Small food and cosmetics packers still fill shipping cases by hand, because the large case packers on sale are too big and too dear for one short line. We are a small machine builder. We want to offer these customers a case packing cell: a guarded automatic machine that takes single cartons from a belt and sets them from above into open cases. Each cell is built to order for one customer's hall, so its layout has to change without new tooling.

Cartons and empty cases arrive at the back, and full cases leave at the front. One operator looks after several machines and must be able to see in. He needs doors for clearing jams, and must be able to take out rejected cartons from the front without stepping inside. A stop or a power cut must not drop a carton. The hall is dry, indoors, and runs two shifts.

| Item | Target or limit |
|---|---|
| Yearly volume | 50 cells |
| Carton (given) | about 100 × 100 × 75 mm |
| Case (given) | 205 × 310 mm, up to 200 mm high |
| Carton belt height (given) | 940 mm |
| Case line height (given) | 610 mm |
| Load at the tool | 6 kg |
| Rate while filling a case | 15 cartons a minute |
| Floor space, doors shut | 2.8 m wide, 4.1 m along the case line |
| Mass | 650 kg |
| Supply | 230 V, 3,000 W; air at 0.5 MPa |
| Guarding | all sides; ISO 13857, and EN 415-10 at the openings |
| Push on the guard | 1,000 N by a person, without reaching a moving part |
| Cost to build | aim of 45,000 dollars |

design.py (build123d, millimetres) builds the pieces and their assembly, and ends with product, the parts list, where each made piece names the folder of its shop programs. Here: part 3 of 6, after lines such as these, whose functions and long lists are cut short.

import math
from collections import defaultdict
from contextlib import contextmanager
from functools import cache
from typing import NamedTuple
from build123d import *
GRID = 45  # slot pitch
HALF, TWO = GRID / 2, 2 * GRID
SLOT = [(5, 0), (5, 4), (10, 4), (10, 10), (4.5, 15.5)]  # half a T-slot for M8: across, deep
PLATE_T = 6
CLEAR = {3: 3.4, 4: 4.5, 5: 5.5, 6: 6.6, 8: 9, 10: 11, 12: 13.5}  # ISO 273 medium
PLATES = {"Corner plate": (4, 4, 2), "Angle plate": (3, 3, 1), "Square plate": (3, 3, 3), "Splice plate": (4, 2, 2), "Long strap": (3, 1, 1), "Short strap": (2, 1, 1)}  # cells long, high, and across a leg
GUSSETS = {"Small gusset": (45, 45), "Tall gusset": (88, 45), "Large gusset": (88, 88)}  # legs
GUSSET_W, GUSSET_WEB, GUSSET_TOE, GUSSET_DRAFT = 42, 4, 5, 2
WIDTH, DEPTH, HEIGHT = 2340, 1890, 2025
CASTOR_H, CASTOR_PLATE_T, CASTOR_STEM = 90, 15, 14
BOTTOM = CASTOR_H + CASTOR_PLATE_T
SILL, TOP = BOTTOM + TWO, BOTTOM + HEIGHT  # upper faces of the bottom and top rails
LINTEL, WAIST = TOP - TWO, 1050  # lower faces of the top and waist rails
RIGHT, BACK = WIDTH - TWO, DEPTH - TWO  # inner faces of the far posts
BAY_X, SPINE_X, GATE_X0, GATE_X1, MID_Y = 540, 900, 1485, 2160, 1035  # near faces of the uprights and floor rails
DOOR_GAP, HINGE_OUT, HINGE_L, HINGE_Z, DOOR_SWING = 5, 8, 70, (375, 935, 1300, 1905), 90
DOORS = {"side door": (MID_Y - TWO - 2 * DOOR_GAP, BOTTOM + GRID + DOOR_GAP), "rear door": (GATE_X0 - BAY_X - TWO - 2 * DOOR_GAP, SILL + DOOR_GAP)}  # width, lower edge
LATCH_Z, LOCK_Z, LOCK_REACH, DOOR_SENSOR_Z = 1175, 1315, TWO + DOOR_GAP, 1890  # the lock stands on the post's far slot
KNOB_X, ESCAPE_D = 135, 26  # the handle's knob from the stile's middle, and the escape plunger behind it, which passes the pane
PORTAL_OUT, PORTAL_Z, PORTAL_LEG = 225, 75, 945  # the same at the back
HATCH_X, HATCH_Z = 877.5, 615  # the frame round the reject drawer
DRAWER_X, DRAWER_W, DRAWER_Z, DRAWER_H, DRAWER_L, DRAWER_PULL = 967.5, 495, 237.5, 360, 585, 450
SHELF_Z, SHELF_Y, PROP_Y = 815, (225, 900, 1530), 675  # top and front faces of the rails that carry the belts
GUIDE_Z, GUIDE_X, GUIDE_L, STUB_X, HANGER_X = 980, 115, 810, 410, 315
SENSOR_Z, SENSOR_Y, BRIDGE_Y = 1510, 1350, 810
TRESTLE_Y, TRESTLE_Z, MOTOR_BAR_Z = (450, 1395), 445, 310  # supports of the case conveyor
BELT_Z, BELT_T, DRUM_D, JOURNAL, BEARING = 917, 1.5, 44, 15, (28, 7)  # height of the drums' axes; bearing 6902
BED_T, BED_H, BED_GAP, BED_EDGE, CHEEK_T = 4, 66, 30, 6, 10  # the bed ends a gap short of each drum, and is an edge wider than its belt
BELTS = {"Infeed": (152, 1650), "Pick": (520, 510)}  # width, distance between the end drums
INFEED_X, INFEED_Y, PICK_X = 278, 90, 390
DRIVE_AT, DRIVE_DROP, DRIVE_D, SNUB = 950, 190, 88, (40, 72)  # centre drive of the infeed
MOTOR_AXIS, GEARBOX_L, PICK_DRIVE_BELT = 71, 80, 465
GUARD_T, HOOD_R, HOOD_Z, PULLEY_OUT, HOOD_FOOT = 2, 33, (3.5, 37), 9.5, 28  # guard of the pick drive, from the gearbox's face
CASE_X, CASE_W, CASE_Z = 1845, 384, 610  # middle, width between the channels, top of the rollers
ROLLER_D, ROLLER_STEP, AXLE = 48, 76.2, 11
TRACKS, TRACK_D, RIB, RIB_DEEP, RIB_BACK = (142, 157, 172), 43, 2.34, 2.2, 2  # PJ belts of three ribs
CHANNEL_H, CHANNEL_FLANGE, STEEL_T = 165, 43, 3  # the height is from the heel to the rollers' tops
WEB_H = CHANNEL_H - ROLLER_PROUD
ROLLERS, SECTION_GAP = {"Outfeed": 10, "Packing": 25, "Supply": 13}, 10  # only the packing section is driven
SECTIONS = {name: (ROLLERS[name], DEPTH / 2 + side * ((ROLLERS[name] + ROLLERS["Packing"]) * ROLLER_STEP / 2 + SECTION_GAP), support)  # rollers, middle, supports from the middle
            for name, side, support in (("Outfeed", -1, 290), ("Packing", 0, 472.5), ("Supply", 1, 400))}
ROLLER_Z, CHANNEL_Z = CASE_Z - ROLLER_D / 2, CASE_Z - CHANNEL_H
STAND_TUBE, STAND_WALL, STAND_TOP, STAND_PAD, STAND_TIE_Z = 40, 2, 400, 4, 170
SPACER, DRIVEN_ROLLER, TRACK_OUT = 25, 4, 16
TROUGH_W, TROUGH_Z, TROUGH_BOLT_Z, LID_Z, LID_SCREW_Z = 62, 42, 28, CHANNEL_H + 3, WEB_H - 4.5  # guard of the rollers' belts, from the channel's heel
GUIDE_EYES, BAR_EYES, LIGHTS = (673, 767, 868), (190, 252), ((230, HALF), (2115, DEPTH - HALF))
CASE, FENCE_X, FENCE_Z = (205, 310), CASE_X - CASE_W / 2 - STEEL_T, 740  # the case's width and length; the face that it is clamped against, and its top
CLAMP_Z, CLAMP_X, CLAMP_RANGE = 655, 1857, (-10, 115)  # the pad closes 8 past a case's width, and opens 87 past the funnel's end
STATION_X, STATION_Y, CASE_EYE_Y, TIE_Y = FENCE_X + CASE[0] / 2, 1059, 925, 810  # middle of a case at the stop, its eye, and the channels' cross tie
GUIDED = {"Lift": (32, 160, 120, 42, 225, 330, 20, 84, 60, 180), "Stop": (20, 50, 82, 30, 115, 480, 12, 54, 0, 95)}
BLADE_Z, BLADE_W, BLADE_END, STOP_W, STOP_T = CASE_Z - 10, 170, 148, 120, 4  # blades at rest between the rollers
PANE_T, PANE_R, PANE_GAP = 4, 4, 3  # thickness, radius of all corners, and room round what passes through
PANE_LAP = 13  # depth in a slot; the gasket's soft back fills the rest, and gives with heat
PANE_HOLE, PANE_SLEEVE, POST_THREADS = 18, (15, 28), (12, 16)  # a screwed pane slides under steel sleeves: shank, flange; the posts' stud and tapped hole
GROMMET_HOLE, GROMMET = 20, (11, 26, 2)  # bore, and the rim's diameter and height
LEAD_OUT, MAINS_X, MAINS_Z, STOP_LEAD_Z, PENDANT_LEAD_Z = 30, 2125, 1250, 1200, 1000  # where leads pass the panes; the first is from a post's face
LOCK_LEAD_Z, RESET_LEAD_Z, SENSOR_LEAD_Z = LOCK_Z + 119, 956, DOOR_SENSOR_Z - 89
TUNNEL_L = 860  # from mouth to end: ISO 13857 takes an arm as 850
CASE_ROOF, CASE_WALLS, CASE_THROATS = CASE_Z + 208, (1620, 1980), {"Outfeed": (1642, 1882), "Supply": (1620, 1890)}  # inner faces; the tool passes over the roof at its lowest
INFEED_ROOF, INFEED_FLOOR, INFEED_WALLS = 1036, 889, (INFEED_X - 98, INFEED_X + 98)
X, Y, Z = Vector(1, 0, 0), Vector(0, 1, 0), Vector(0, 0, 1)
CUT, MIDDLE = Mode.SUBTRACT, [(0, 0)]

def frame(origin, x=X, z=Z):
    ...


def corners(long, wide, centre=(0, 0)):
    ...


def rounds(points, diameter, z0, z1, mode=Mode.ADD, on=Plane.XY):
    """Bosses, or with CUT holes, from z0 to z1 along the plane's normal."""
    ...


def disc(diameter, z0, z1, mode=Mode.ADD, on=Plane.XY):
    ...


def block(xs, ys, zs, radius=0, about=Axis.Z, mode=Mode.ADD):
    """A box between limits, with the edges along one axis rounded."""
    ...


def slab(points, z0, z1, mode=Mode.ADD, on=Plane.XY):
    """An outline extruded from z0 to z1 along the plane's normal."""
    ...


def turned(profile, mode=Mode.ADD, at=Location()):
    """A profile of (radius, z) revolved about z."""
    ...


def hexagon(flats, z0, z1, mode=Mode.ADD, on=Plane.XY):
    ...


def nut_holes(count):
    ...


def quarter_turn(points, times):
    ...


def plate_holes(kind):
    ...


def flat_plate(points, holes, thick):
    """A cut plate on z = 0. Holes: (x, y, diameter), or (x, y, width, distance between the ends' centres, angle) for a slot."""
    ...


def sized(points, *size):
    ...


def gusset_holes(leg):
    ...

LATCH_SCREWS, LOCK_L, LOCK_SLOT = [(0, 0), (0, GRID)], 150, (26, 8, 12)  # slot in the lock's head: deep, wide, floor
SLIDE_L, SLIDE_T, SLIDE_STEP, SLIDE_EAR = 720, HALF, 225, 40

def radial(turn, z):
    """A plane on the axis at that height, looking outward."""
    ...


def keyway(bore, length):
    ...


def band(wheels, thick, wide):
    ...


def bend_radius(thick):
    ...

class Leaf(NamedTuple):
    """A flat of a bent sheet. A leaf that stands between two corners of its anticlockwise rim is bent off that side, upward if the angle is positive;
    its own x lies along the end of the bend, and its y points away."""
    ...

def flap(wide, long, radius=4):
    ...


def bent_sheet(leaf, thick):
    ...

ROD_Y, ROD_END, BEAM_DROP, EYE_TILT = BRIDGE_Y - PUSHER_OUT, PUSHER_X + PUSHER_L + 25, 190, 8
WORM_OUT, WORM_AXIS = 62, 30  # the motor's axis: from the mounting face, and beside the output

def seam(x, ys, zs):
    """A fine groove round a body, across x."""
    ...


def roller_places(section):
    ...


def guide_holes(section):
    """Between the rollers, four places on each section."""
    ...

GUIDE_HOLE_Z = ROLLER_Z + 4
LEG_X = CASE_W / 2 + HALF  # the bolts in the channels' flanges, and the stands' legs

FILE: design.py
TROUGH_BOLTS, LID_SCREWS = ([s * n * ROLLER_STEP for n in steps for s in (-1, 1)] for steps in ((11.5, 3.5), (12.3, 4.5, 1.5)))
LID_SLOT = 2  # the middle two screws locate the lid; the outer four stand in slots so much longer than wide


def channel_strip(section):
    count, _, support = SECTIONS[section]
    length, edge = count * ROLLER_STEP, CHANNEL_Z + WEB_H
    holes = [(0, edge - ROLLER_Z, y, -AXLE - 0.3) for y in roller_places(section)] + [(0, edge - GUIDE_HOLE_Z, y, CLEAR[8]) for y in guide_holes(section)]
    holes += [(1, HALF, s * y, CLEAR[8]) for s in (-1, 1) for y in (support, (length + SECTION_GAP - GRID) / 2)]  # supports and splices
    guarded = section == "Packing"
    holes += [(1, HALF, s * (TIE_Y + HALF - SECTIONS[section][1]), CLEAR[8]) for s in (-1, 1)] * guarded
    holes += [(0, WEB_H - TROUGH_BOLT_Z, y, CLEAR[8]) for y in TROUGH_BOLTS * guarded]
    return [(0, WEB_H), (0, 0), (-CHANNEL_FLANGE, 0)], length, STEEL_T, holes, [(0, WEB_H - LID_SCREW_Z, y, 3) for y in LID_SCREWS * guarded]


PACKING_L, CASE_MOTOR_Y = ROLLERS["Packing"] * ROLLER_STEP, TRESTLE_Y[0] - TWO


def trough_strip():
    """Shuts in the rollers' belts from the side and from below; the drive belt comes up through its slot."""
    slot = (1, TROUGH_W - CASE_W / 2 + TRACKS[2], CASE_MOTOR_Y - 6 - SECTIONS["Packing"][1], 14, 64)
    holes = [slot] + [(2, TROUGH_Z - TROUGH_BOLT_Z, y, CLEAR[8]) for y in TROUGH_BOLTS]
    notches = [(y, ROLLER_D + 4, LID_Z - CHANNEL_H + ROLLER_D + 2) for y in roller_places("Packing")]
    return [(TROUGH_W, LID_Z), (TROUGH_W, TROUGH_Z), (GUARD_T, TROUGH_Z), (GUARD_T, TROUGH_BOLT_Z - 13)], PACKING_L, GUARD_T, holes, [], notches


def trough_lid_strip():
    holes = [(1, LID_Z - LID_SCREW_Z, y, CLEAR[3]) for y in LID_SCREWS]
    slots = [(*hole, LID_SLOT) for hole in holes[:-2]]
    return [(TROUGH_W + 2, LID_Z), (-STEEL_T, LID_Z), (-STEEL_T, LID_SCREW_Z - 4.5)], PACKING_L, GUARD_T, slots + holes[-2:]


TROUGH_END = [(1, TROUGH_Z + GUARD_T), (TROUGH_W - GUARD_T, TROUGH_Z + GUARD_T, 3), (TROUGH_W - GUARD_T, CHANNEL_H), (1, CHANNEL_H)]


@cache
def make_trough_end():
    return flat_plate(TROUGH_END, [], GUARD_T)


def guide_strip(kind):
    """The outer guide turns its flanges outward; the inner one has a lip over the rollers' ends. The screws' row is y = 0."""
    if kind == "outer":
        return [(-40, 56), (0, 56), (0, -60), (-40, -60)], 10 * ROLLER_STEP, STEEL_T, [(1, 56, ROLLER_STEP * s, CLEAR[8]) for s in (-4, 4)]
    return [(40, 77), (0, 77), (0, -18)], 6 * ROLLER_STEP + 30, STEEL_T, [(1, 77, ROLLER_STEP * s, CLEAR[8]) for s in (-3, 3)]


FENCE_Y, FENCE_BOLTS = SECTIONS["Packing"][1] - 12 * ROLLER_STEP, [(ROLLER_STEP * k, 0) for k in (0.5, 6.5, 17.5)]
BACKING_Z, EYE_BACK = (BLADE_Z, BLADE_Z + 5 * GRID), 28  # the bar behind the fence, opposite the clamp; the eye's screw, from the fence's face


def fence_sheet():
    """The case guide, from its first axle and its bolts' row. Its far end flares out past the supply section's guide, and a tab backs the raised case opposite the clamp's pad."""
    start, end, low, top, tab_top = 12, 18 * ROLLER_STEP - 12, -24, FENCE_Z - GUIDE_HOLE_Z - 2 * STEEL_T, BACKING_Z[1] - GUIDE_HOLE_Z
    near, far, eye, wide = MID_Y - FENCE_Y, MID_Y + TWO - FENCE_Y, CASE_EYE_Y - FENCE_Y, CHANNEL_FLANGE - 2 * STEEL_T
    flare = [(end, 10), Leaf(-15, flap(top - 20, 130)), (end, top - 10), (end - 10, top - 4), (end - 10, top)]
    rear = [Leaf(-90, flap(end - far - 16, wide)), (far + 6, top), (far + 6, top - 6), (far, top - 6)]
    front = [(near, top - 6), (near - 6, top - 6), (near - 6, top), Leaf(-90, flap(near - 6 - start, wide), [(eye - (near - 6 + start) / 2, EYE_BACK - 2 * STEEL_T, CLEAR[8])]), (start, top)]
    holes = sized(FENCE_BOLTS, CLEAR[8]) + [(eye, FENCE_Z - STEEL_T - 16 - GUIDE_HOLE_Z, 14)] + [(ROLLER_STEP * k, ROLLER_Z - GUIDE_HOLE_Z, 15) for k in range(1, 18)]  # bolts, beam, ends of the axles
    holes += [(ROLLER_STEP * (k + 0.5 + row % 2 / 2), y, 7) for row, y in enumerate((70, 106, 124)) for k in range(17)]
    return Leaf(0, [(start, low, 4), (end, low, 4), *flare, *rear, (far, tab_top, 6), (near, tab_top, 6), *front], holes), STEEL_T


FUNNEL_Z, FUNNEL_BOLTS, FUNNEL_IN = CASE_Z + 12, (-4.5, 4.5), 150


def funnel_sheet():
    """Steers a case from anywhere on the supply section to within 30 of the fence; x = 0 is the right channel's inner face."""
    half, drop = 5 * ROLLER_STEP, FUNNEL_Z - STEEL_T - GUIDE_HOLE_Z
    down = Leaf(-90, flap(2 * half, drop + 16), [(ROLLER_STEP * k, drop, CLEAR[8]) for k in FUNNEL_BOLTS])
    up = Leaf(90, flap(math.hypot(2 * half, FUNNEL_IN), 64))
    return Leaf(0, [(SPACER, -half), down, (SPACER, half), (4, half), up, (4 - FUNNEL_IN, -half)]), STEEL_T


YOKE_Z, DECK_L, DECK_BOLTS, STOP_BOLTS, BLADE_BOLT = (3, 13), 300, corners(GRID, 80), [(-13, 0), (13, 0)], 20  # the cylinders' plates, over their bodies


def guided_bolts(kind):
    """Across the body, and down from its top: in the slots of the bar that carries it."""
    wide, top = GUIDED[kind][2], GUIDED[kind][5]
    return [(s * (wide / 2 + 13), z - top) for z in ((BOTTOM + HALF, SILL - HALF) if kind == "Lift" else (CHANNEL_Z - HALF,)) for s in (-1, 1)]


@cache
def make_guided(kind):
    """Air cylinder with two guide rods, hanging below z = 0, with a flange on its +y side."""
    bore, stroke, wide, deep, long, _, rod, apart, _, port = GUIDED[kind]
    with BuildPart() as p:
        block((-wide / 2, wide / 2), (-deep / 2, deep / 2), (-long, 0), 3)
        block((-wide / 2 - 25, wide / 2 + 25), (deep / 2 - PLATE_T, deep / 2), (-long, 110 - long), 4, Axis.Y)
        rounds(guided_bolts(kind), CLEAR[8], -deep / 2, PLATE_T - deep / 2, CUT, Plane.XZ)
        rounds([(0, -20), (0, -port)], 10, wide / 2, wide / 2 + 12, on=Plane.YZ)
        rounds([(-apart / 2, 0), (apart / 2, 0)], rod + 0.1, -long, 0, CUT)
        disc(bore + 0.1, -stroke - 40, -20, CUT)
        disc(bore / 2 + 0.1, -20, 0, CUT)
    return p.part


@cache
def make_guided_rods(kind):
    bore, stroke, wide, deep, long, _, rod, apart, overhang, _ = GUIDED[kind]
    with BuildPart() as p:
        slab(sized(corners(wide, 104 if kind == "Lift" else deep), 4), *YOKE_Z)
        rounds([(-apart / 2, 0), (apart / 2, 0)], rod, -long - overhang, YOKE_Z[0])
        disc(bore / 2, -stroke - 20, YOKE_Z[0])
        disc(bore, -stroke - 40, -stroke - 20)
        rounds(DECK_BOLTS, CLEAR[8], *YOKE_Z, CUT) if kind == "Lift" else rounds(STOP_BOLTS, 6, *YOKE_Z, CUT)
    return p.part


DECK_TOP, STOP_Y = GUIDED["Lift"][5] + YOKE_Z[1] + GRID, TIE_Y + GRID + GUIDED["Stop"][3] / 2


def lift_blade_strip():
    """One of five that rise between the rollers and carry the case."""
    face, foot = -STEEL_T / 2, BLADE_BOLT + 14
    return [(foot, 0), (face, 0), (face, BLADE_Z - DECK_TOP)], BLADE_W, STEEL_T, [(0, foot - BLADE_BOLT, s, CLEAR[8]) for s in (-HALF, HALF)]


def stop_blade_strip():
    """Rises between two rollers in front of the case."""
    face, foot = STOP_Y - STATION_Y + CASE[1] / 2, 14
    return [(foot, 0), (face, 0), (face, BLADE_Z - GUIDED["Stop"][5] - YOKE_Z[1])], STOP_W, STOP_T, [(0, foot, s, CLEAR[6]) for s, _ in STOP_BOLTS]


@cache
def make_roller(ribbed):
    """Tube with its pressed-in bearings, along z; the grooves of the belts' head are left out."""
    r, end, neck, start = ROLLER_D / 2, CASE_W / 2 - 2, TRACK_D / 2, TRACKS[0] - 8
    head = [(r, start), (neck, start), (neck, end - 8), (r, end - 8)] * ribbed
    with BuildPart() as p:
        turned([(6.55, -end), (r, -end, 2), *head, (r, end, 2), (6.55, end), (6.55, end - 12), (neck - 2, end - 12), (neck - 2, start - 4), (r - 1.5, start - 9), (r - 1.5, 12 - end), (6.55, 12 - end)])
    return p.part


@cache
def make_axle():
    """Spring-loaded hexagon axle, with the collars that hold the bearings."""
    with BuildPart() as p:
        hexagon(AXLE, -CASE_W / 2 - 8, CASE_W / 2 + 8)
        turned([(0, -CASE_W / 2), (9, -CASE_W / 2), (9, 1.9 - CASE_W / 2), (6.5, 1.9 - CASE_W / 2), (6.5, CASE_W / 2 - 1.9), (9, CASE_W / 2 - 1.9), (9, CASE_W / 2), (0, CASE_W / 2)])
    return p.part


@cache
def make_ribbed_belt(distance):
    """Its back, lying on both wheels; the ribs are left out."""
    return band([(0, 0, TRACK_D / 2), (distance, 0, TRACK_D / 2)], RIB_BACK, 3 * RIB)


RIBBED_HUB, RIBBED_TRACK, RIBBED_SCREW_Z, RIBBED_L, RIB_TIP, RIB_ANGLE = 30, 8, 19, 23, 0.4, 40
RIBBED_PULLEY = [(7.51, 0), (TRACK_D / 2, 0), (TRACK_D / 2, 15), (RIBBED_HUB / 2, 15), (RIBBED_HUB / 2, RIBBED_L), (8.01, RIBBED_L), (7.51, RIBBED_L - 0.5)]
RIB_GROOVES = [RIBBED_TRACK + k * RIB for k in (-1, 0, 1)]


@cache
def make_ribbed_pulley():
    r, root, mouth = TRACK_D / 2, TRACK_D / 2 - RIB_DEEP, RIB_TIP / 2 + RIB_DEEP * math.tan(math.radians(RIB_ANGLE / 2))
    with BuildPart() as p:
        turned(RIBBED_PULLEY)
        for z in RIB_GROOVES:
            turned([(r, z - mouth), (r, z + mouth), (root, z + RIB_TIP / 2), (root, z - RIB_TIP / 2)], CUT)
        keyway(JOURNAL, RIBBED_L)
        for turn in (0, 90):
            disc(4, 0, RIBBED_HUB, CUT, radial(turn, RIBBED_SCREW_Z))
    return p.part


CASE_MOTOR_Z = MOTOR_BAR_Z + GRID + PLATE_T
CUP_SEAT = Plane((TRESTLE_Z - HALF - CASE_MOTOR_Z - MOTOR_AXIS, CASE_MOTOR_Y - TRESTLE_Y[0], 55), x_dir=X, z_dir=Y)


@cache
def make_pulley_guard():
    """A cup between gearbox, channel and trough, about the motor's shaft, with x upward; its arm is screwed to the trestle."""
    web, heel, wall = CASE_W / 2 - TRACKS[2] + TRACK_OUT, CHANNEL_Z - CASE_MOTOR_Z - MOTOR_AXIS - 1, GUARD_T
    top, foot = heel + TROUGH_Z, CUP_SEAT.origin.Y
    with BuildPart() as p:
        slab([(top, -32), (top, 42), (-30, 42, 12), (-30, -32)], 1, web + wall)
        block((-30, heel), (foot, -32), (web - 6, web + wall))
        slab([(top, wall - 32), (top, 42 - wall), (wall - 30, 42 - wall, 10), (wall - 30, wall - 32, 10)], 1, web, CUT)
        block((heel, top), (-32, 42), (web - wall - 1, web + wall), mode=CUT)
        block((-30, heel), (foot, foot + PLATE_T), (web, CUP_SEAT.origin.Z + 16))
        disc(CLEAR[8], 0, PLATE_T, CUT, CUP_SEAT)
    return p.part


STAND_LEG, STAND_TIE = STAND_TOP - STAND_PAD, 2 * LEG_X - STAND_TUBE - 2 * STEEL_T
STAND_FOOT, STAND_FOOT_HOLE = sized(corners(56, 56), 3), [(0, 0, 10)]


@cache
def make_tube(length):
    with BuildPart() as p:
        slab(sized(corners(STAND_TUBE, STAND_TUBE), 2 * STAND_WALL), 0, length)
        slab(sized(corners(STAND_TUBE - 2 * STAND_WALL, STAND_TUBE - 2 * STAND_WALL), STAND_WALL), 0, length, CUT)
    return p.part


@cache
def make_stand_foot():
    return flat_plate(STAND_FOOT, STAND_FOOT_HOLE, STAND_PAD)


def stand_head_strip():
    out = STAND_TUBE / 2
    return [(-out, 0), (out, 0), (out, -105)], 70, STEEL_T, [(0, out, 0, CLEAR[8])]


CLAMP_BODY, CLAMP_L, CLAMP_SCREWS = 2010, 200, (90, 180)


@cache
def make_clamp():
    """Guided air cylinder 25 x 125, on z = 0, with a flange down the bar's back; the rods leave it toward -x."""
    with BuildPart() as p:
        block((0, CLAMP_L), (-20, 20), (0, TWO), 4, Axis.X)
        rounds([(40, 0), (CLAMP_L - 25, 0)], 12, TWO, TWO + 12)
        block((70, CLAMP_L), (HALF, HALF + PLATE_T), (-40, 30), 4, Axis.Y)
        block((74, CLAMP_L - 4), (19, HALF), (6, 30))
        rounds([(x, -HALF) for x in CLAMP_SCREWS], CLEAR[8], -HALF - PLATE_T, -HALF, CUT, Plane.XZ)
        rounds([(0, 17), (0, 73)], 14.1, 0, CLAMP_L - 10, CUT, Plane.YZ)
        rounds([(0, GRID)], 12.1, 0, 14, CUT, Plane.YZ)
        rounds([(0, GRID)], 25.1, 14, 30 + CLAMP_RANGE[1] - CLAMP_RANGE[0], CUT, Plane.YZ)
    return p.part


@cache
def make_clamp_rods():
    face, piston = CLAMP_X - CLAMP_BODY, 14 - CLAMP_RANGE[0]
    with BuildPart() as p:
        block((face, face + 16), (-32, 32), (0, TWO), 6, Axis.X)
        rounds([(0, 17), (0, 73)], 14, face + 16, CLAMP_L - 12 - CLAMP_RANGE[1], on=Plane.YZ)
        rounds([(0, GRID)], 12, face + 16, piston, on=Plane.YZ)
        rounds([(0, GRID)], 25, piston, piston + 16, on=Plane.YZ)
    return p.part


# ---------------------------------------------------------------- Controls (each lies on z = 0, most with their long side along x)
def housing(long, wide, high, holes=nut_holes(2), radius=5):
    """A closed box whose screws sit in wells."""
    block((-long / 2, long / 2), (-wide / 2, wide / 2), (0, high), radius)
    rounds(holes, CLEAR[8], 0, PLATE_T, CUT)
    rounds(holes, 16, PLATE_T, high + 1, CUT)


def gland(x, z, d=14):
    """A cord grip on the end of a box."""
    rounds([(0, z)], d, x, x + math.copysign(14, x), on=Plane.YZ)


# Plain boxes: length, width, height
BOXES = {"Reset station": (130, 44, 60), "Door sensor": (90, 26, 12), "Safety module": (175, 40, 60), "Power supply": (130, 44, 70)}


@cache
def make_box(kind):
    long, wide, high = BOXES[kind]
    with BuildPart() as p:
        housing(long, wide, high, radius=min(wide / 5, 8))
        gland(-long / 2, high / 2, min(14, high - 2))
        block((33, long / 2 - 5), (6 - wide / 2, wide / 2 - 6), (high - 1, high), 2, mode=CUT)
    return p.part


@cache
def make_door_target():
    """The door sensor's coded half; its nose ends 9 short of the door's sensor, and 4 short of the drawer's."""
    long, wide, high = BOXES["Door sensor"]
    with BuildPart() as p:
        housing(long, wide, high)
        block((-long / 2 + 5, long / 2 - 5), (-28, 1 - wide / 2), (2, high))
    return p.part


@cache
def make_guard_lock():
    """Solenoid lock, head down; the pin that holds the door's tongue is left out."""
    deep, wide, floor = LOCK_SLOT
    with BuildPart() as p:
        housing(LOCK_L, 40, 48)
        gland(LOCK_L / 2, 24)
        seam(40 - LOCK_L / 2, (-20, 20), (0, 48))
        block((-LOCK_L / 2, deep - LOCK_L / 2), (-wide / 2, wide / 2), (floor, 48), mode=CUT)
    return p.part


SWITCH_L, SWITCH_Z = 150, 1250


@cache
def make_main_switch():
    """Lockable isolator with the fuses, outside the guard."""
    with BuildPart() as p:
        housing(SWITCH_L, 70, 70, radius=8)
        for end in (-1, 1):
            gland(end * SWITCH_L / 2, 35, 20)
        rounds([(52, 0)], 38, 70, 76)
        block((34, 70), (-5, 5), (76, 92), 4)
    return p.part


STOP_AT, STOP_H, STOP_SCREWS = (36, 0), 45, [(-GRID, 0), (0, 0)]


@cache
def make_stop_box():
    with BuildPart() as p:
        housing(130, 44, STOP_H, STOP_SCREWS)
        block((-5, 5), (-22, 22), (14, STOP_H), mode=CUT)
        gland(-65, 22)
        rounds([STOP_AT], 22, STOP_H - 12, STOP_H, CUT)
    return p.part


@cache
def make_stop_ring():
    with BuildPart() as p:
        turned([(11, 0), (21, 0), (21, 3), (15, 10), (11, 10)])
    return p.part


@cache
def make_stop_button():
    with BuildPart() as p:
        turned([(0, -12), (11, -12), (11, 13), (16, 13), (16, 27, 4), (0, 27)])
    return p.part


@cache
def make_io_block():
    with BuildPart() as p:
        housing(175, 44, 70)
        for d, mode in ((16, Mode.ADD), (10, CUT)):
            rounds([(x, z) for x in (-70, -38, -6) for z in (22, 54)], d, 22, 30, mode, Plane.XZ)
            rounds([(x, z) for x in (-70, -38, -6) for z in (22, 54)], d, -30, -22, mode, Plane.XZ)
    return p.part


CELL_BOX, MAINS_IN, GLAND_L, CELL_PORTS = (250, 60, 150), 132, 22, (60, 82, 120)  # on its top: contactors, bus to the robot, bus to the IO block


@cache
def make_cable_gland():
    """Cord grip M20, drawn shut on the mains cable."""
    with BuildPart() as p:
        hexagon(24, 0, 14)
        turned([(0, -8), (10, -8), (10, GLAND_L - 4), (7, GLAND_L), (0, GLAND_L)])
        disc(10, -8, GLAND_L, CUT)
    return p.part


@cache
def make_cell_controller():
    """Five outlets and the mains' inlet look down, and the signals' sockets up."""
    end = -CELL_BOX[0] / 2
    with BuildPart() as p:
        housing(*CELL_BOX)
        rounds([(0, 15 + 20 * k) for k in range(5)], 16, end - 12, end, on=Plane.YZ)
        rounds([(0, z) for z in CELL_PORTS], 16, -end, 12 - end, on=Plane.YZ)
        rounds([(0, MAINS_IN)], 20, end, end + 9, CUT, Plane.YZ)
        for k in range(9):
            for side in (-1, 1):
                block((-115, 115), (side * 27, side * 30), (14 + 15 * k, 21 + 15 * k), mode=CUT)
    return p.part


@cache
def make_air_unit():
    """Shut-off valve, filter, regulators, the arm's outlet, and behind the dump valve four valves."""
    with BuildPart() as p:
        housing(150, 70, 40, radius=8)
        for y in (-19, 19):
            turned([(0, -105), (13, -105), (17, -95), (17, 70), (14, 74), (14, 100), (0, 100)], at=frame((0, y * 1.45, 56), Y, X))
    return p.part


PENDANT_TILT = 15
PENDANT = Pos(0, 22, 48) * Rot(-PENDANT_TILT, 0, 0)
PENDANT_STOP = PENDANT * frame((-110, 110, 22), X, Y)


@cache
def make_pendant():
    """Touch pendant in its cradle; x is level, y up."""
    with BuildPart() as screen:
        block((-145, 145), (-110, 110), (0, 46), 12)
        block((-125, 125), (-90, 90), (44, 46), 4, mode=CUT)
        block((-120, 120), (-112, 80), (-12, 0), 10)
    with BuildPart() as p:
        block((-200, 200), (-20, 20), (0, PLATE_T), 4)
        block((-40, 40), (-18, 18), (PLATE_T, 62), 4)
        add(PENDANT * screen.part)
        add(PENDANT_STOP * Pos(0, 0, -12) * Solid.make_cylinder(11, 12), mode=CUT)
        rounds([(-180, 0), (180, 0)], CLEAR[8], 0, PLATE_T, CUT)
    return p.part


ROBOT_BOX, ROBOT_BOX_Y, ROBOT_BOX_X, ROBOT_BOX_FEET = (260, 440, 85), 1170, 330, corners(300, 7 * GRID)


@cache
def make_robot_controller():
    wide, long, high = ROBOT_BOX
    with BuildPart() as p:
        block((-wide / 2, wide / 2), (-long / 2, long / 2), (30, 30 + high), 3)
        for x, y in ROBOT_BOX_FEET:
            block((x * 0.8, x * 1.1), (y - 15, y + 15), (0, PLATE_T), 3)
            block((x * 0.8, x * 0.85), (y - 15, y + 15), (PLATE_T, 30))
        rounds(ROBOT_BOX_FEET, CLEAR[8], 0, PLATE_T, CUT)
        rounds([(110, 72), (165, 72)], 36, wide / 2, wide / 2 + 30, on=Plane.YZ)
        rounds([(y, z) for y in (-170, -130, -90) for z in (60, 90)], 18, wide / 2, wide / 2 + 12, on=Plane.YZ)
        for k in range(8):
            block((wide / 2 - 3, wide / 2), (-50 + 14 * k, -43 + 14 * k), (42, 103), mode=CUT)
    return p.part


LENS_Z, LENS_H, LENS_STEP, LIGHT_D = 212, 22, 26, 28


@cache
def make_stack_light():
    rings = [p for k in range(3) for z in [LENS_Z + LENS_STEP * k] for p in ((LIGHT_D / 2, z), (9, z), (9, z + LENS_H), (LIGHT_D / 2, z + LENS_H))]
    with BuildPart() as p:
        turned([(0, -10), (4, -10), (4, 0), (16, 0), (16, 4), (9, 10), (9, 170), (LIGHT_D / 2, 170), *rings, (LIGHT_D / 2, 291, 1.5), (0, 291)])
    return p.part


@cache
def make_light_ring(high):
    with BuildPart() as p:
        turned([(9, 0), (LIGHT_D / 2, 0), (LIGHT_D / 2, high), (9, high)])
    return p.part


@cache
def make_photo_eye():
    """Looks along y, a little toward the face that it is screwed to; its lead leaves one side."""
    with BuildPart() as p:
        block((-16, 16), (-20, 20), (0, PLATE_T), 3)
        block((-16, 16), (9, 20), (PLATE_T, 26), 2)
        add(Pos(0, 18, 17) * Rot(-90 - EYE_TILT, 0, 0) * Solid.make_cylinder(6, 7))
        disc(CLEAR[8], 0, PLATE_T, CUT)
    return p.part


HANGER = [(-12, -205, 3), (12, -205, 3), (12, -14, 4), (66, -14, 3), (66, 14, 3), (12, 14, 4), (12, 76, 3), (-12, 76, 3), (-12, 14, 4), (-44, 14, 3), (-44, -14, 3), (-12, -14, 4)]
HANGER_LEVERS, HANGER_EYE = [(-30, 0), (45, 0)], (0, -BEAM_DROP)


@cache
def make_sensor_hanger():
    return flat_plate(HANGER, sized(HANGER_LEVERS + [HANGER_EYE], CLEAR[8]), PLATE_T)


@cache
def make_lever():
    with BuildPart() as p:
        turned([(0, -16), (4, -16), (4, 0), (8, 0), (8, 26, 2), (0, 26)])
        slab([(0, 14), (66, 30, 2), (66, 37, 2), (0, 25)], -3.5, 3.5, on=Plane.YZ)
    return p.part


# ---------------------------------------------------------------- Guard: panes (points are along the wall, and up from the floor) and tunnels
PENDANT_Y, REAR_STOP_Z, CELL_BOX_Z, IO_Z = MID_Y + 360, 1355, 1465, 1800
GATE, GATE_SCREW_Z = (GATE_X0 + TWO, GATE_X1), (1185, 1545, 1905)


class Pane(NamedTuple):
    """An anticlockwise rim, the places of screws and leads, the rims of windows, the edges that stand in slots, and other holes with their sizes."""
    rim: list
    screws: list = []
    leads: list = []
    windows: list = []
    slots: list = []
    holes: list = []


def frame_of(xs, zs, grow=0):
    return [(xs[0] - grow, zs[0] - grow), (xs[1] + grow, zs[0] - grow), (xs[1] + grow, zs[1] + grow), (xs[0] - grow, zs[1] + grow)]


def past_gusset(size, corner, turns):
    """The rim round a gusset in a bay's corner; turns counts the corners anticlockwise from the lower left."""
    toe, (b, a) = GUSSET_TOE + PANE_GAP, [leg + PANE_GAP for leg in GUSSETS[size + " gusset"][::(-1) ** turns]]
    return [(corner[0] + u, corner[1] + v) for u, v in quarter_turn([(0, b), (toe, b), (a, toe), (a, 0)], turns)]


def bay(xs, zs, gussets=("",) * 4):
    return [p for k, (corner, size) in enumerate(zip(frame_of(xs, zs), gussets)) for p in (past_gusset(size, corner, k) if size else [corner])]


def slot_pane(xs, zs, rim=None, leads=(), holes=()):
    """A pane that laps into the bars whose faces lie at xs and zs: the first x is on its left, and the last z above it."""
    rim = rim or bay(xs, zs)
    lapped = [(x + PANE_LAP * ((x in xs[1:]) - (x == xs[0])), z + PANE_LAP * ((z == zs[-1]) - (z in zs[:-1]))) for x, z in rim]
    slots = [(lapped[k - 1], lapped[k]) for k, (x, z) in enumerate(rim) if rim[k - 1][0] == x in xs or rim[k - 1][1] == z in zs]
    return Pane(lapped, leads=list(leads), slots=slots, holes=list(holes))


def slot_panes():
    low, high, left, right = (SILL, WAIST), (WAIST + TWO, LINTEL), (TWO, BAY_X), (MID_Y + TWO, BACK)
    near, end, under, over_ = BAY_X + TWO, HATCH_X - PANE_GAP, HATCH_Z - PANE_LAP - 2 * PANE_GAP, HATCH_Z + GRID
    hatch = [(near, SILL), (HATCH_X, SILL), (HATCH_X, under), (end, under), (end, over_), (GATE_X0, over_), (GATE_X0, WAIST), *past_gusset("Small", (near, WAIST), 3)]
    a, b, sill = INFEED_WALLS[0] - PANE_T - PANE_GAP, INFEED_WALLS[1] + PANE_T + PANE_GAP, INFEED_FLOOR - PANE_T
    infeed = [*bay(left, low)[:3], (b, WAIST), (b, sill), (a, sill), (a, WAIST), (TWO, WAIST)]
    panes = {"Front lower pane": slot_pane(left, low, bay(left, low, ("", "", "Small", ""))),
             "Hatch pane": slot_pane((near, HATCH_X, GATE_X0), (SILL, over_, WAIST), hatch),
             "Front upper pane": slot_pane((TWO, GATE_X0), high),
             "Rear lower pane": slot_pane(left, low, infeed),
             "Rear upper pane": slot_pane(left, high, leads=[(BAY_X - LEAD_OUT, LOCK_LEAD_Z)]),
             "Right lower pane": slot_pane(right, low, bay(right, low, ("Tall", "Tall", "", "")), [(right[0] + LEAD_OUT, RESET_LEAD_Z), (PENDANT_Y, PENDANT_LEAD_Z)])}
    for name, (wide, foot) in DOORS.items():
        xs, zs = (GRID, wide - GRID), (foot + GRID, WAIST)
        panes[f"Lower {name} pane"] = slot_pane(xs, zs, bay(xs, zs, ("Small", "Small", "", "")))
        escape = (wide - HALF - KNOB_X, LATCH_Z, ESCAPE_D + 2 * PANE_GAP)
        panes[f"Upper {name} pane"] = slot_pane(xs, (WAIST + TWO, LINTEL - DOOR_GAP - GRID), holes=[escape])
    return panes

def gate_panes():
    """One stands under the case conveyor, with a tongue up between its channels. Another stands on its shoulders, and leaves a throat for the case."""
    (near, far), zs = GATE, (BOTTOM + GRID, WAIST)
    across = lambda half: (CASE_X - half, CASE_X + half)
    flanges, axles, webs = across(LEG_X + HALF + PANE_GAP), across(CASE_W / 2 + 8 + PANE_GAP), across(CASE_W / 2 - 2 * PANE_GAP)
    shoulder, straps, rollers = CHANNEL_Z + STEEL_T + PANE_GAP, CHANNEL_Z - PLATE_T - PANE_GAP, (CASE_Z - ROLLER_D - PANE_GAP, CASE_Z + PANE_GAP)
    trough, floor, lid = CASE_X + CASE_W / 2 - TROUGH_W - PANE_GAP, CHANNEL_Z + TROUGH_Z - PANE_GAP, CHANNEL_Z + LID_Z + GUARD_T + PANE_GAP
    under = [*bay(GATE, zs, ("Small", "Small")), (far, shoulder), (flanges[1], shoulder), (flanges[1], straps), (webs[1], straps), (webs[1], floor), (trough, floor),
             (trough, rollers[0]), (webs[0], rollers[0]), (webs[0], straps), (flanges[0], straps), (flanges[0], shoulder), (near, shoulder)]
    panes = {"Conveyor pane": slot_pane(GATE, zs, under)}
    for section, (left, right) in CASE_THROATS.items():
        ledge = [(axles[0], ROLLER_Z + 15), (left, ROLLER_Z + 15)] * (left < axles[0])
        throat = [*ledge, (left, CASE_ROOF), (right, CASE_ROOF), (right, rollers[1]), (trough - 20, rollers[1]), (trough - 5, lid), (axles[1], lid)]
        panes[f"{section} pane"] = slot_pane(GATE, zs, [(near, shoulder), (axles[0], shoulder), *throat, (axles[1], shoulder), (far, shoulder), (far, WAIST), (near, WAIST)])
    return panes


def screwed_panes():
    """Where gussets or controls stand in the slots, the pane lies on the bars' faces."""
    g, low, middle, high, under = PANE_GAP, SILL - GRID, WAIST + GRID, LINTEL + GRID, LINTEL - PANE_GAP
    # Left wall: two panes that meet over the waist rail, round the infeed motor's terminal box and the stop box
    near, far, rows = GRID, DEPTH - GRID, [3 * GRID + 9 * GRID * k for k in range(5)]
    left_screws = lambda z0, z1: [(y, z) for y in rows for z in (z0, z1)] + [(y, (z0 + z1) / 2) for y in (TWO - HALF, BACK + HALF)]
    stop = [(far, REAR_STOP_Z - 82), (BACK - g, REAR_STOP_Z - 82), (BACK - g, REAR_STOP_Z + 68), (far, REAR_STOP_Z + 68)]
    terminals = corners(106, 110, (INFEED_Y + DRIVE_AT - WORM_AXIS, BELT_Z - DRIVE_DROP - 310))
    panes = {"Left lower pane": Pane(frame_of((near, far), (low, middle - g / 2)), left_screws(low + HALF, middle - HALF), windows=[terminals]),
             "Left upper pane": Pane([(near, middle + g / 2), (far, middle + g / 2), *stop, (far, high), (near, high)], left_screws(middle + HALF, high - HALF), [(BACK - LEAD_OUT, STOP_LEAD_Z)])}
    # Right wall: round pendant, splice plates and guard lock; the cell controller's fins stay in the open
    near, cradle, splice = MID_Y + TWO + g, (PENDANT_Y - 200 - g, PENDANT_Y + 200 + g), (BACK - TWO - g, LINTEL - TWO - g)
    rim = [(near, middle), (cradle[0], middle), (cradle[0], WAIST + TWO), (cradle[1], WAIST + TWO), (cradle[1], middle), (far, middle), (far, under), (splice[0], under), (splice[0], high),
           (near, high), (near, splice[1]), (MID_Y + GRID, splice[1]), (MID_Y + GRID, LOCK_LEAD_Z), (near, LOCK_LEAD_Z)]
    screws_ = [(MID_Y + 3 * GRID, middle + HALF), *[(y, high - HALF) for y in (PENDANT_Y - 4 * GRID, PENDANT_Y + 5 * GRID)]]
    screws_ += [(BACK + HALF, z) for z in GATE_SCREW_Z] + [(MID_Y + TWO - HALF, z) for z in GATE_SCREW_Z[1:]]
    fins = frame_of((BACK - CELL_BOX[2], BACK), (CELL_BOX_Z - CELL_BOX[0] / 2, CELL_BOX_Z + CELL_BOX[0] / 2), g)
    panes["Right upper pane"] = Pane(rim, screws_, [(MID_Y + TWO + LEAD_OUT, z) for z in (LOCK_LEAD_Z, SENSOR_LEAD_Z)], [fins])
    # Over the gates: in front on the inside, between the waist rail's plates; behind on the outside, under the corner plates and round the IO block's sockets
    near, far, foot, tab = GATE[0] - GRID, GATE[1] + GRID, WAIST + TWO + g, (GATE[0] + GRID + g, GATE[1] - GRID - g)
    screws_ = [(x, z) for x in (near + HALF, far - HALF) for z in GATE_SCREW_Z]
    rim = [(near, foot), (tab[0], foot), (tab[0], middle), (tab[1], middle), (tab[1], foot), (far, foot), (far, under), (near, under)]
    panes["Front gate pane"] = Pane(rim, screws_ + [(sum(GATE) / 2, middle + HALF)])
    rim = [(near, middle + HALF), (far, middle + HALF), (far, under - GRID), (GATE[1], under), (GATE[0] + TWO, under), (GATE[0], under - TWO), (near, under - TWO)]
    panes["Rear gate pane"] = Pane(rim, screws_, [(MAINS_X, MAINS_Z)], [corners(56, 88, (GATE_X1 - 38, IO_Z - 38))])
    return panes


def drawer_pane():
    """Lies behind the drawer's front and fills the hatch; the side bars, their gussets and the slides pass through it."""
    g, right, top = PANE_GAP, DRAWER_X + DRAWER_W, DRAWER_Z + DRAWER_H
    (near, low), _, (far, high), _ = frame_of((HATCH_X + GRID, GATE_X0), (SILL, HATCH_Z), -g)
    rail, ear, bar_, level = DRAWER_X - SLIDE_T - g, DRAWER_X - SLIDE_T + PLATE_T + g, (DRAWER_X - g, DRAWER_X + GRID + g), DRAWER_Z + GRID + g
    side = [(rail, low), (rail, level), (bar_[0], level), (bar_[0], level + GRID + g), (bar_[1], level + GRID + g), (bar_[1], DRAWER_Z - g), (ear, DRAWER_Z - g), (ear, low)]
    rim = [(near, low), *side, *[(DRAWER_X + right - x, z) for x, z in side[:1:-1]], (far, level), (far, high), (near, high)]
    screws_ = corners(DRAWER_W - 2 * TWO, DRAWER_H - GRID, ((DRAWER_X + right) / 2, (DRAWER_Z + top) / 2))
    return Pane(rim, screws_, windows=[frame_of((x, x + GRID), (top - TWO - g, top), g) for x in (DRAWER_X, right - GRID)])


PANES = {**slot_panes(), **gate_panes(), **screwed_panes(), "Drawer pane": drawer_pane()}


def pane_corner(kind):
    return [min(p[k] for p in PANES[kind].rim) for k in (0, 1)]


def pane_plan(kind):
    """Rim, holes and windows, from the pane's lower left corner."""
    pane, (x0, y0) = PANES[kind], pane_corner(kind)
    own = lambda points, size: [(x - x0, y - y0, size) for x, y in points]
    holes = own(pane.screws, PANE_HOLE) + own(pane.leads, GROMMET_HOLE) + [(x - x0, y - y0, size) for x, y, size in pane.holes]
    return own(pane.rim, PANE_R), holes, [own(window, PANE_R) for window in pane.windows]


@cache
def make_pane(kind):
    rim, holes, windows = pane_plan(kind)
    with BuildPart() as p:
        add(flat_plate(rim, holes, PANE_T))
        for window in windows:
            slab(window, 0, PANE_T, CUT)
    return p.part


@cache
def make_gasket(length):
    """A channel on a pane's edge y = 0, as squeezed between the lips of the slot; its ribs are left out."""
    side = [(0, PANE_T / 2), (-PANE_LAP, PANE_T / 2), (-PANE_LAP, SLOT[0][0]), (SLOT[-1][1] - PANE_LAP, SLOT[0][0], 1)]
    with BuildPart() as p:
        slab([(y, -z, *r) for y, z, *r in side] + side[::-1], -length / 2, length / 2, on=Plane.YZ)
    return p.part


@cache
def make_pane_sleeve():
    """Takes the screw's preload off the plastic."""
    bore, shank, flange = 4.2, PANE_SLEEVE[0] / 2, PANE_SLEEVE[1] / 2
    with BuildPart() as p:
        turned([(bore, 0), (shank, 0), (shank, PANE_T), (flange, PANE_T), (flange, PLATE_T), (bore, PLATE_T)])
    return p.part


@cache
def make_pane_post():
    """Hexagon spacer with an M8 stud for a T-nut, wide enough to stand on the slot's lips."""
    with BuildPart() as p:
        hexagon(17, 0, GRID)
        disc(8, -POST_THREADS[0], 0)
        disc(8, GRID - POST_THREADS[1], GRID, CUT)
    return p.part


@cache
def make_grommet():
    """Its cone is pushed through the pane, and catches behind it."""
    bore, rim, lip, neck = GROMMET[0] / 2, GROMMET[1] / 2, GROMMET[2], GROMMET_HOLE / 2
    with BuildPart() as p:
        turned([(bore, -2 * lip), (neck - 1, -2 * lip), (neck + 1, 0), (neck, 0), (neck, PANE_T), (rim, PANE_T), (rim, PANE_T + lip, 1), (bore, PANE_T + lip)])
    return p.part


class Tunnel(NamedTuple):
    """A hood along y that hangs by a tab on a waist rail's face. Its walls' lower edges are points (y, z) from the pane on, or a leaf between two of them."""
    face: float
    way: int
    roof: float
    walls: tuple
    edges: tuple
    holes: list = []


def tunnels():
    """The walls stand on the fence, the outer guide and the trough's lid, or on the belts' shelf."""
    front, inner, outer, face = HALF + PANE_T / 2 + PANE_GAP, DEPTH - HALF - PANE_T / 2 - PANE_GAP, DEPTH - HALF + PANE_T / 2 + PANE_GAP, HALF - PANE_T / 2
    steps = lambda ys, zs: [(y, z) for k, z in enumerate(zs) for y in ys[k:k + 2]]
    lid, flange, guide_top, mouth = CHANNEL_Z + LID_Z + GUARD_T, CHANNEL_Z + STEEL_T + PANE_GAP, GUIDE_HOLE_Z + guide_strip("outer")[0][0][1], DEPTH + PORTAL_OUT
    flare, guide_end = 1522, 1980  # clear of the fence's and the outer guide's ends
    # The infeed's floor lies on the pane's sill, and its tongue reaches under the tail drum wherever that is set
    radius, tail, tip, wide = bend_radius(PANE_T), 1793, 1720, INFEED_WALLS[1] - INFEED_WALLS[0]
    half, reach, (a, b) = (outer - tail) / 2, tail - tip, ((wide + s * (BELTS["Infeed"][0] + BED_EDGE)) / 2 - radius for s in (-1, 1))
    floor = Leaf(-90, [(half, 0), (half, a, PANE_R), (half + reach, a, PANE_R), (half + reach, b, PANE_R), (half, b, PANE_R), *flap(2 * half, wide - radius - 1)[1:]])
    ys, zs = (outer, tail, SHELF_Y[2] + GRID, SHELF_Y[2], DEPTH - face - TUNNEL_L), (INFEED_FLOOR + radius, INFEED_FLOOR + 15, SHELF_Z, INFEED_FLOOR + 15)
    left, right = steps(ys, (INFEED_FLOOR - 1, *zs[1:])), steps(ys, zs)
    beam = (BAR_EYES[1], SENSOR_Y - 17 + (SENSOR_Z - INFEED_ROOF) * math.tan(math.radians(EYE_TILT)), 30)
    return {"Outfeed tunnel": Tunnel(GRID, 1, CASE_ROOF, CASE_WALLS, [steps((front, face + TUNNEL_L), [z]) for z in (FENCE_Z, lid)]),
            "Supply tunnel": Tunnel(DEPTH - GRID, -1, CASE_ROOF, CASE_WALLS, [steps((inner, flare, mouth - TUNNEL_L), (flange, FENCE_Z)), steps((inner, mouth - TUNNEL_L), [lid])]),
            "Supply tunnel mouth": Tunnel(DEPTH, 1, CASE_ROOF, CASE_WALLS, [steps((outer, guide_end, mouth), (flange, guide_top)), steps((outer, mouth), [FUNNEL_Z + STEEL_T])]),
            "Infeed tunnel": Tunnel(DEPTH - GRID, -1, INFEED_ROOF, INFEED_WALLS, [left, [right[0], floor, *right[1:]]], [beam])}


TUNNELS, TAB_SCREW_Z = tunnels(), WAIST + HALF


def tab_screws(kind):
    left, right = TUNNELS[kind].walls
    return [s * ((right - left) / 2 - GRID) for s in (-1, 1)]


def tunnel_sheet(kind):
    """The roof lies on z = 0, with x from its middle and y from the rail's face; its corners are cut away between the bends."""
    face, way, roof, (left, right), edges, holes = TUNNELS[kind]
    radius, own = bend_radius(PANE_T), lambda y: (y - face) * way
    half, start, end = (right - left) / 2 - radius, PANE_T + radius, own(edges[0][-1][0])
    root, neck, rise = start + PANE_T, half - PANE_T, TAB_SCREW_Z - roof - PANE_T - radius

    def wall(side):
        edge, middle = edges[side * way > 0], (root + end) / 2
        points = [(root, 0), (root, PANE_T), (own(edge[0][0]), PANE_T), *[p if isinstance(p, Leaf) else (own(p[0]), roof - radius - p[1]) for p in edge], (end, 0)]
        return Leaf(-90, [p if isinstance(p, Leaf) else (side * (middle - p[0]), p[1]) for p in points][::side])

    tab = Leaf(90, flap(2 * neck, rise + HALF), [(x, rise, PANE_HOLE) for x in tab_screws(kind)])
    rim = [(-neck, start), tab, (neck, start), (neck, root), (half, root), wall(1), (half, end), (-half, end), wall(-1), (-half, root), (-neck, root)]
    return Leaf(0, rim, [((x - (left + right) / 2) * way, own(y), d) for x, y, d in holes]), PANE_T


@cache
def make_tunnel(kind):
    return bent_sheet(*tunnel_sheet(kind))


# ---------------------------------------------------------------- Layout: where each copy stands, and when it goes in
places, bodies, joins = defaultdict(list), defaultdict(list, frame=[]), []
joints, couples, drives, stops = [], [], [], []
benches, bars, late_nuts = [[]], [], {}


def put(piece, at, body="frame"):
    places[piece].append(at)
    name = f"{piece}-{len(places[piece])}"
    bodies[body].append(name)
    return name


def step(copies, way=Z, travel=100, **more):
    """The next step of assembly, on the bench in use; a list of ways is a path of several moves."""
    way_in = {"path": [list(move) for move in way]} if isinstance(way, list) else {"from": list(way), "travel": travel}
    benches[-1].append({"put": list(copies), **way_in, **more} if benches[-1] else {"put": list(copies)})


def looped(belts):
    """Endless belts are looped over their wheels by hand; "threaded" is the nearest word."""
    benches[-1].append({"put": belts, "in_place": "threaded"})


def fit(piece, at, way=Z, travel=100, body="frame", **more):
    name = put(piece, at, body)
    step([name], way, travel, **more)
    return name


@contextmanager
def aside(name, way=Z, travel=100):
    """What is fitted within is built on a bench of its own, and then goes in as one."""
    benches.append([])
    yield
    steps = benches.pop()
    benches[0].append({"group": name, "steps": steps})
    step(["@" + name], way, travel)


@contextmanager
def from_side(move):
    """What is fitted within first comes in sideways, under something that overhangs it."""
    first = len(benches[-1])
    yield
    for s in benches[-1][first:]:
        s["path"] = [list(Vector(s.pop("from")) * s.pop("travel")), list(move)]


def along(at, x, y, z):
    """A direction of that frame in the cell's coordinates."""
    return (at * Pos(x, y, z)).position - at.position


def screws(kind, size, length, at, points, z=0, body="frame", travel=0):
    """Screws whose heads bear on the level z of a frame, driven down its z axis."""
    names = [put(f"{kind} screw M{size}x{length}", at * Pos(x, y, z), body) for x, y in points]
    step(names, along(at, 0, 0, 1), travel or length + 2)
    return names


def bar(xs, ys, zs, way=Z, body="frame", kind="Bar"):
    """A profile that fills the box; a single number is the near face of a 45 mm side. Its T-nuts are slid in before it is fitted."""
    low, high = (Vector(*(v[k] if isinstance(v, tuple) else v + k * GRID for v in (xs, ys, zs))) for k in (0, 1))
    (w, across), (h, _), (length, axis) = sorted(zip(high - low, (X, Y, Z)), key=lambda side: side[0])
    name = put(f"{kind} {w:g}x{h:g}x{length:g}", frame((low + high) / 2 - axis * length / 2, across, axis), body)
    nuts = []
    benches[0].append({"group": name + " with nuts", "steps": [{"put": [name]}, {"put": nuts, "from": list(axis), "travel": length}]})
    step([f"@{name} with nuts"], way, 100)
    bars.append((low, high, axis, nuts, body, name))
    return name


def bar_at(point):
    return next(b for b in bars if all(lo < v < hi for lo, v, hi in zip(b[0], point, b[1])))


def bolt(at, holes, grip=PLATE_T, body="frame", kind="Button", travel=0):
    """M8 screws through a part that lies on z = 0 of the frame: into T-nuts, or into the tapped end of a bar."""
    out, slots, lengths = along(at, 0, 0, 1), defaultdict(list), defaultdict(list)
    for hole in holes:
        point = (at * Pos(*hole)).position
        _, _, axis, nuts, owner, name = bar_at(point - out)
        on_end = abs(axis.dot(out)) > 0.5
        lengths[next(n for n in (12, 14, 16, 20, 25, 30) if n >= grip + (12 if on_end else 10))].append(hole)
        if not on_end:
            slots[name, round(point.dot(axis.cross(out)), 1)].append(point)
    for row in slots.values():
        _, _, axis, nuts, owner, _ = bar_at(row[0] - out)
        nuts = late_nuts.get((round(row[0].X, 1), round(row[0].Y, 1)), nuts)
        strip = abs((row[-1] - row[0]).length - GRID * (len(row) - 1)) < 0.01
        for run in [row] if strip else [[point] for point in row]:
            nuts.append(put(f"T-nut {len(run)}xM8", frame((run[0] + run[-1]) / 2, axis, out), owner))
    for length, group in lengths.items():
        screws(kind, 8, length, at, group, grip, body, travel)


def mount(piece, at, holes, grip=PLATE_T, body="frame", kind="Button", travel=30, well=0):
    name = fit(piece, at, along(at, 0, 0, 1), travel, body)
    bolt(at, holes, grip, body, kind, well)
    return name


def plate(kind, corner, a, b, out, body="frame"):
    """A joining plate that reaches from its corner along a and b, on the face that looks toward out."""
    if a.cross(b).dot(out) < 0:
        corner, b = (Vector(corner) + b * GRID * PLATES[kind][1], -b) if PLATES[kind][1] == PLATES[kind][2] else (corner, a)
        a = b.cross(out)
    mount(kind, frame(corner, a, out), plate_holes(kind), body=body)


def gusset(size, corner, a, b, body="frame"):
    """A gusset in a corner, with its first leg along a and its second along b."""
    kind = size + " gusset"
    fit(kind, frame(corner, a, b), (a + b).normalized(), 15, body)
    bolt(frame(corner, a, b), gusset_holes(GUSSETS[kind][0]), body=body)
    bolt(frame(corner, b, a), gusset_holes(GUSSETS[kind][1]), body=body)


def cap(centre, out, body="frame"):
    joins.append([fit("End cap", frame(centre, Y if abs(out.X) else X, out), out, 15, body), bar_at(Vector(centre) - out)[5], "press"])


def two(start):
    return start, start + TWO


def hinge(name, moves, at, axis, on="frame", **more):
    joints.append({"name": name, "type": "hinge", "on": on, "moves": moves, "at": list(at), "axis": list(axis), **more})


def slide(name, moves, at, axis, travel, on="frame", **more):
    joints.append({"name": name, "type": "slide", "on": on, "moves": moves, "at": list(at), "axis": list(axis), "range": travel, **more})


def castor(x, y, turn):
    mount("Castor plate", frame((x, y, BOTTOM), X, -Z), corners(GRID, GRID), CASTOR_PLATE_T, kind="Flush")
    fit("Castor", Pos(x, y) * Rot(0, 0, turn), -Z, 15)


def pane_at(kind, middle, way):
    """Where a pane stands on a wall that runs along a way, from a point in the middle of its thickness."""
    return frame(middle, way, way.cross(Z)) * Pos(*pane_corner(kind), -PANE_T / 2)


def grommets(kind, middle, way):
    out = way.cross(Z)
    if PANES[kind].leads:
        step([put("Grommet", frame(middle, way, out) * Pos(*lead, -PANE_T / 2)) for lead in PANES[kind].leads], out, 15)


def glaze(kind, middle, way, body="frame"):
    """A pane gets its gaskets on the bench, and is let down the uprights' slots before the rail above it."""
    wall = frame(middle, way, way.cross(Z))
    with aside(f"{kind}-{len(places[kind]) + 1} with gaskets", Z, TOP + GRID - pane_corner(kind)[1]):
        pane = fit(kind, pane_at(kind, middle, way), body=body)
        for a, b in ((Vector(*a), Vector(*b)) for a, b in PANES[kind].slots):
            if length := TWO * int(((b - a).length - 2 * PANE_LAP - PANE_GAP) / TWO):
                edge = wall * frame((a + b) / 2, a - b)
                joins.append([fit(f"Slot gasket {length}", edge, along(edge, 0, 1, 0), 20, body), pane, "clamp"])
        grommets(kind, middle, way)


def sleeved(points, out, body="frame", posts=()):
    """Screws with sleeves through a sheet, at points of the bars' faces or on posts."""
    at = frame(points[0], Z, out)
    holes = lambda many: [tuple(Plane(at).to_local_coords(p))[:2] for p in many]
    step([put("Pane sleeve", at * Pos(*hole), body) for hole in holes([*points, *posts])], out, 10)
    bolt(at, holes(points), body=body)
    if posts:
        screws("Button", 8, 16, at, holes(posts), PLATE_T)


def screw_on(kind, face, way, out, body="frame", set_back=(0, 0)):
    """A pane on the bars' faces. Between the levels set_back the rail lies one slot further in, and carries posts."""
    middle, points = face + out * PANE_T / 2, [face + way * s + Z * z for s, z in PANES[kind].screws]
    posts = [p for p in points if set_back[0] < p.Z < set_back[1]]
    if posts:
        step([stud("Pane post", frame(p - out * GRID, way, out)) for p in posts], out, 20)
    fit(kind, pane_at(kind, middle, way), out, TWO, body)
    sleeved([p for p in points if p not in posts], out, body, posts)
    grommets(kind, middle, way)


def tunnel(kind, way_in):
    face, way, roof, walls, *_ = TUNNELS[kind]
    fit(kind, frame((sum(walls) / 2, face, roof), X * way), way_in, 700)


def hang(kind):
    face, way, _, walls, *_ = TUNNELS[kind]
    sleeved([Vector(sum(walls) / 2 + x, face, TAB_SCREW_Z) for x in tab_screws(kind)], Y * way)


def lay_front_bays():
    """The frame round the drawer, and the two lower panes. The waist rail comes down over them with its upright, whose gussets stand in the panes' plane."""
    for kind in ("Front lower pane", "Hatch pane"):
        glaze(kind, Y * HALF, X)
    bar((HATCH_X, GATE_X0), 0, HATCH_Z, [Z * -(PANE_LAP + PANE_GAP), Y * -TWO])
    plate("Long strap", (GATE_X0 - TWO, 0, HATCH_Z), X, Z, -Y)
    bar(HATCH_X, 0, (SILL, HATCH_Z), X)
    plate("Angle plate", (HATCH_X, 0, HATCH_Z + GRID), X, -Z, -Y)
    plate("Angle plate", (HATCH_X, 0, SILL - GRID), X, Z, -Y)
    with aside("front waist rail", Z, HEIGHT):
        bar((TWO, GATE_X0), 0, two(WAIST))
        bar(two(BAY_X), 0, (SILL, WAIST), -Z)
        for x, side in ((BAY_X, -X), (BAY_X + TWO, X)):
            gusset("Small", (x, HALF, WAIST), side, -Z)


def lay_floor_frame():
    """Posts, bottom rails and uprights."""
    floor, tall = (BOTTOM, SILL), (BOTTOM, LINTEL)
    bar((TWO, GATE_X0), two(0), floor)
    for x in (0, BAY_X, SPINE_X):
        bar(two(x), (TWO, BACK), floor)
    bar((TWO, GATE_X0), two(BACK), floor)
    bar(two(GATE_X0), (GRID, DEPTH - GRID), floor)
    for y in (0, BACK):
        bar(two(0), two(y), (BOTTOM, TOP), kind="Post")
    for y in (0, DEPTH - GRID):
        bar(two(GATE_X0), y, tall)
        bar((GATE_X0 + TWO, GATE_X1), y, BOTTOM)
        bar(two(GATE_X1), y, tall)
    bar(GATE_X1, (GRID, DEPTH - GRID), floor)
    for y in (0, BACK):
        bar(two(RIGHT), two(y), (BOTTOM, TOP), kind="Post")
    bar(WIDTH - GRID, (TWO, MID_Y), BOTTOM)
    bar(two(RIGHT), two(MID_Y), tall, kind="Post")
    bar(two(RIGHT), (MID_Y + TWO, BACK), floor)
    bar(two(BAY_X), two(BACK), (SILL, LINTEL))
    for y, way, out in ((0, Y, -Y), (DEPTH, -Y, Y)):
        inner, edge = y + way.Y * TWO, y + way.Y * HALF
        plate("Corner plate", (0, y, BOTTOM), X, Z, out)
        plate("Square plate", (WIDTH, y, BOTTOM), -X, Z, out)
        for x, side in ((BAY_X, -X), (SPINE_X, -X), (GATE_X0, -X), (TWO, X)):
            gusset("Small", (x, inner, SILL - HALF), side, way)
        for x in (GATE_X0 + TWO - HALF, GATE_X1 + HALF):
            gusset("Tall", (x, y + way.Y * GRID, SILL), Z, way)
        for x, side in ((GATE_X0 + TWO, X), (GATE_X1, -X)):
            gusset("Small", (x, edge, BOTTOM + GRID), side, Z)
        glaze("Conveyor pane", Y * edge, X)
    lay_front_bays()
    gusset("Tall", (BAY_X + TWO - HALF, GRID, SILL), Y, Z)
    gusset("Tall", (BAY_X + TWO - HALF, BACK, SILL), Z, -Y)
    for y, way in ((TWO, Y), (MID_Y, -Y)):
        gusset("Small", (WIDTH - GRID, y, BOTTOM + HALF), -X, way)
    for y, way in ((MID_Y + TWO, Y), (BACK, -Y)):
        gusset("Tall", (WIDTH - HALF, y, SILL), Z, way)
    for x, y, turn in ((GRID, GRID, 80), (RIGHT + GRID, GRID, 100), (RIGHT + GRID, MID_Y + GRID, 0), (RIGHT + GRID, BACK + GRID, 100), (GRID, BACK + GRID, 80), (SPINE_X + GRID, MID_Y + GRID, 80)):
        castor(x, y, turn)


def lay_supports():
    """Shelves of the belts, and trestles of the case conveyor."""
    shelf, runner = (SHELF_Z - TWO, SHELF_Z), (SHELF_Z - 2 * TWO, SHELF_Z - TWO)
    for x, front in ((GRID, TWO), (BAY_X + GRID, GRID)):
        bar(x, (front, BACK), runner)
        gusset("Tall", (x + HALF, front, runner[0]), -Z, Y)
        gusset("Tall", (x + HALF, BACK, runner[0]), -Z, -Y)
    for y, top in ((SHELF_Y[0], SHELF_Z), (PROP_Y, SHELF_Z), (SHELF_Y[1], GUIDE_Z)):
        bar(SPINE_X, y, (SILL, top))
        gusset("Tall", (SPINE_X + HALF, y + GRID, SILL), Z, Y)
    for y, end in zip(SHELF_Y, (SPINE_X, SPINE_X, BAY_X + TWO)):
        bar((GRID, end), y, shelf)
        for x in (GRID, BAY_X + GRID):
            gusset("Small", (x + HALF, y + GRID, shelf[0]), Y, Z)
    gusset("Small", (SPINE_X, SHELF_Y[0] + HALF, shelf[0]), -X, -Z)
    plate("Short strap", (SPINE_X - GRID, SHELF_Y[1] + GRID, shelf[0]), X, Z, Y)
    bar(SPINE_X, (PROP_Y + GRID, SHELF_Y[1]), SHELF_Z - GRID)
    plate("Long strap", (SPINE_X + GRID, PROP_Y, SHELF_Z - GRID), Y, Z, X)
    plate("Short strap", (SPINE_X + GRID, SHELF_Y[1] - GRID, SHELF_Z - GRID), Y, Z, X)
    bar(HANGER_X, SHELF_Y[0], (shelf[0] - 8 * GRID, shelf[0]), -Y)
    for side, offset in ((-X, 0), (X, GRID)):
        gusset("Tall", (HANGER_X + offset, SHELF_Y[0] + HALF, shelf[0]), -Z, side)
    for y in TRESTLE_Y:
        for x in (GATE_X0, GATE_X1):
            bar(x, y, (SILL, TRESTLE_Z))
            gusset("Tall", (x + HALF, y + GRID, SILL), Z, Y)
        for z in (TRESTLE_Z - GRID, MOTOR_BAR_Z)[:1 + (y == TRESTLE_Y[0])]:
            bar((GATE_X0 + GRID, GATE_X1), y, z, -Y)
            gusset("Small", (GATE_X0 + GRID, y + HALF, z), X, -Z)
            gusset("Small", (GATE_X1, y + HALF, z), -X, -Z)


def lay_guides():
    """The front guide, and the end stop of the pick belt."""
    y, heel = SHELF_Y[0] + GRID, (STUB_X, SHELF_Y[0] + HALF, SHELF_Z)
    with aside("stub", -Y, 100):
        bar(STUB_X, SHELF_Y[0], (SHELF_Z, SHELF_Z + 5 * GRID))
        mount("Small gusset", frame(heel, Z, -X), gusset_holes(GRID))
    bolt(frame(heel, -X, Z), gusset_holes(GRID))
    cap((STUB_X + HALF, SHELF_Y[0] + HALF, SHELF_Z + 5 * GRID), Z)
    bar((GUIDE_X, GUIDE_X + GUIDE_L), y, GUIDE_Z)
    gusset("Small", (STUB_X + GRID, SHELF_Y[0] + HALF, SHELF_Z), X, Z)
    for side, offset, end in ((-X, 0, GUIDE_X), (X, GRID, GUIDE_X + GUIDE_L)):
        gusset("Small", (STUB_X + offset, y, GUIDE_Z + HALF), side, -Y)
        cap((end, y + HALF, GUIDE_Z + HALF), side)
    plate("Short strap", (STUB_X - TWO - GRID, y, GUIDE_Z), X, Z, -Y)
    near, far = SHELF_Y[1] - 6.5 * GRID, SHELF_Y[1] + 3.5 * GRID
    bar(SPINE_X, (near, far), GUIDE_Z)
    gusset("Large", (SPINE_X + HALF, SHELF_Y[1] + GRID, GUIDE_Z), Y, -Z)
    for side, end in ((-Y, near), (Y, far)):
        cap((SPINE_X + HALF, end, GUIDE_Z + HALF), side)
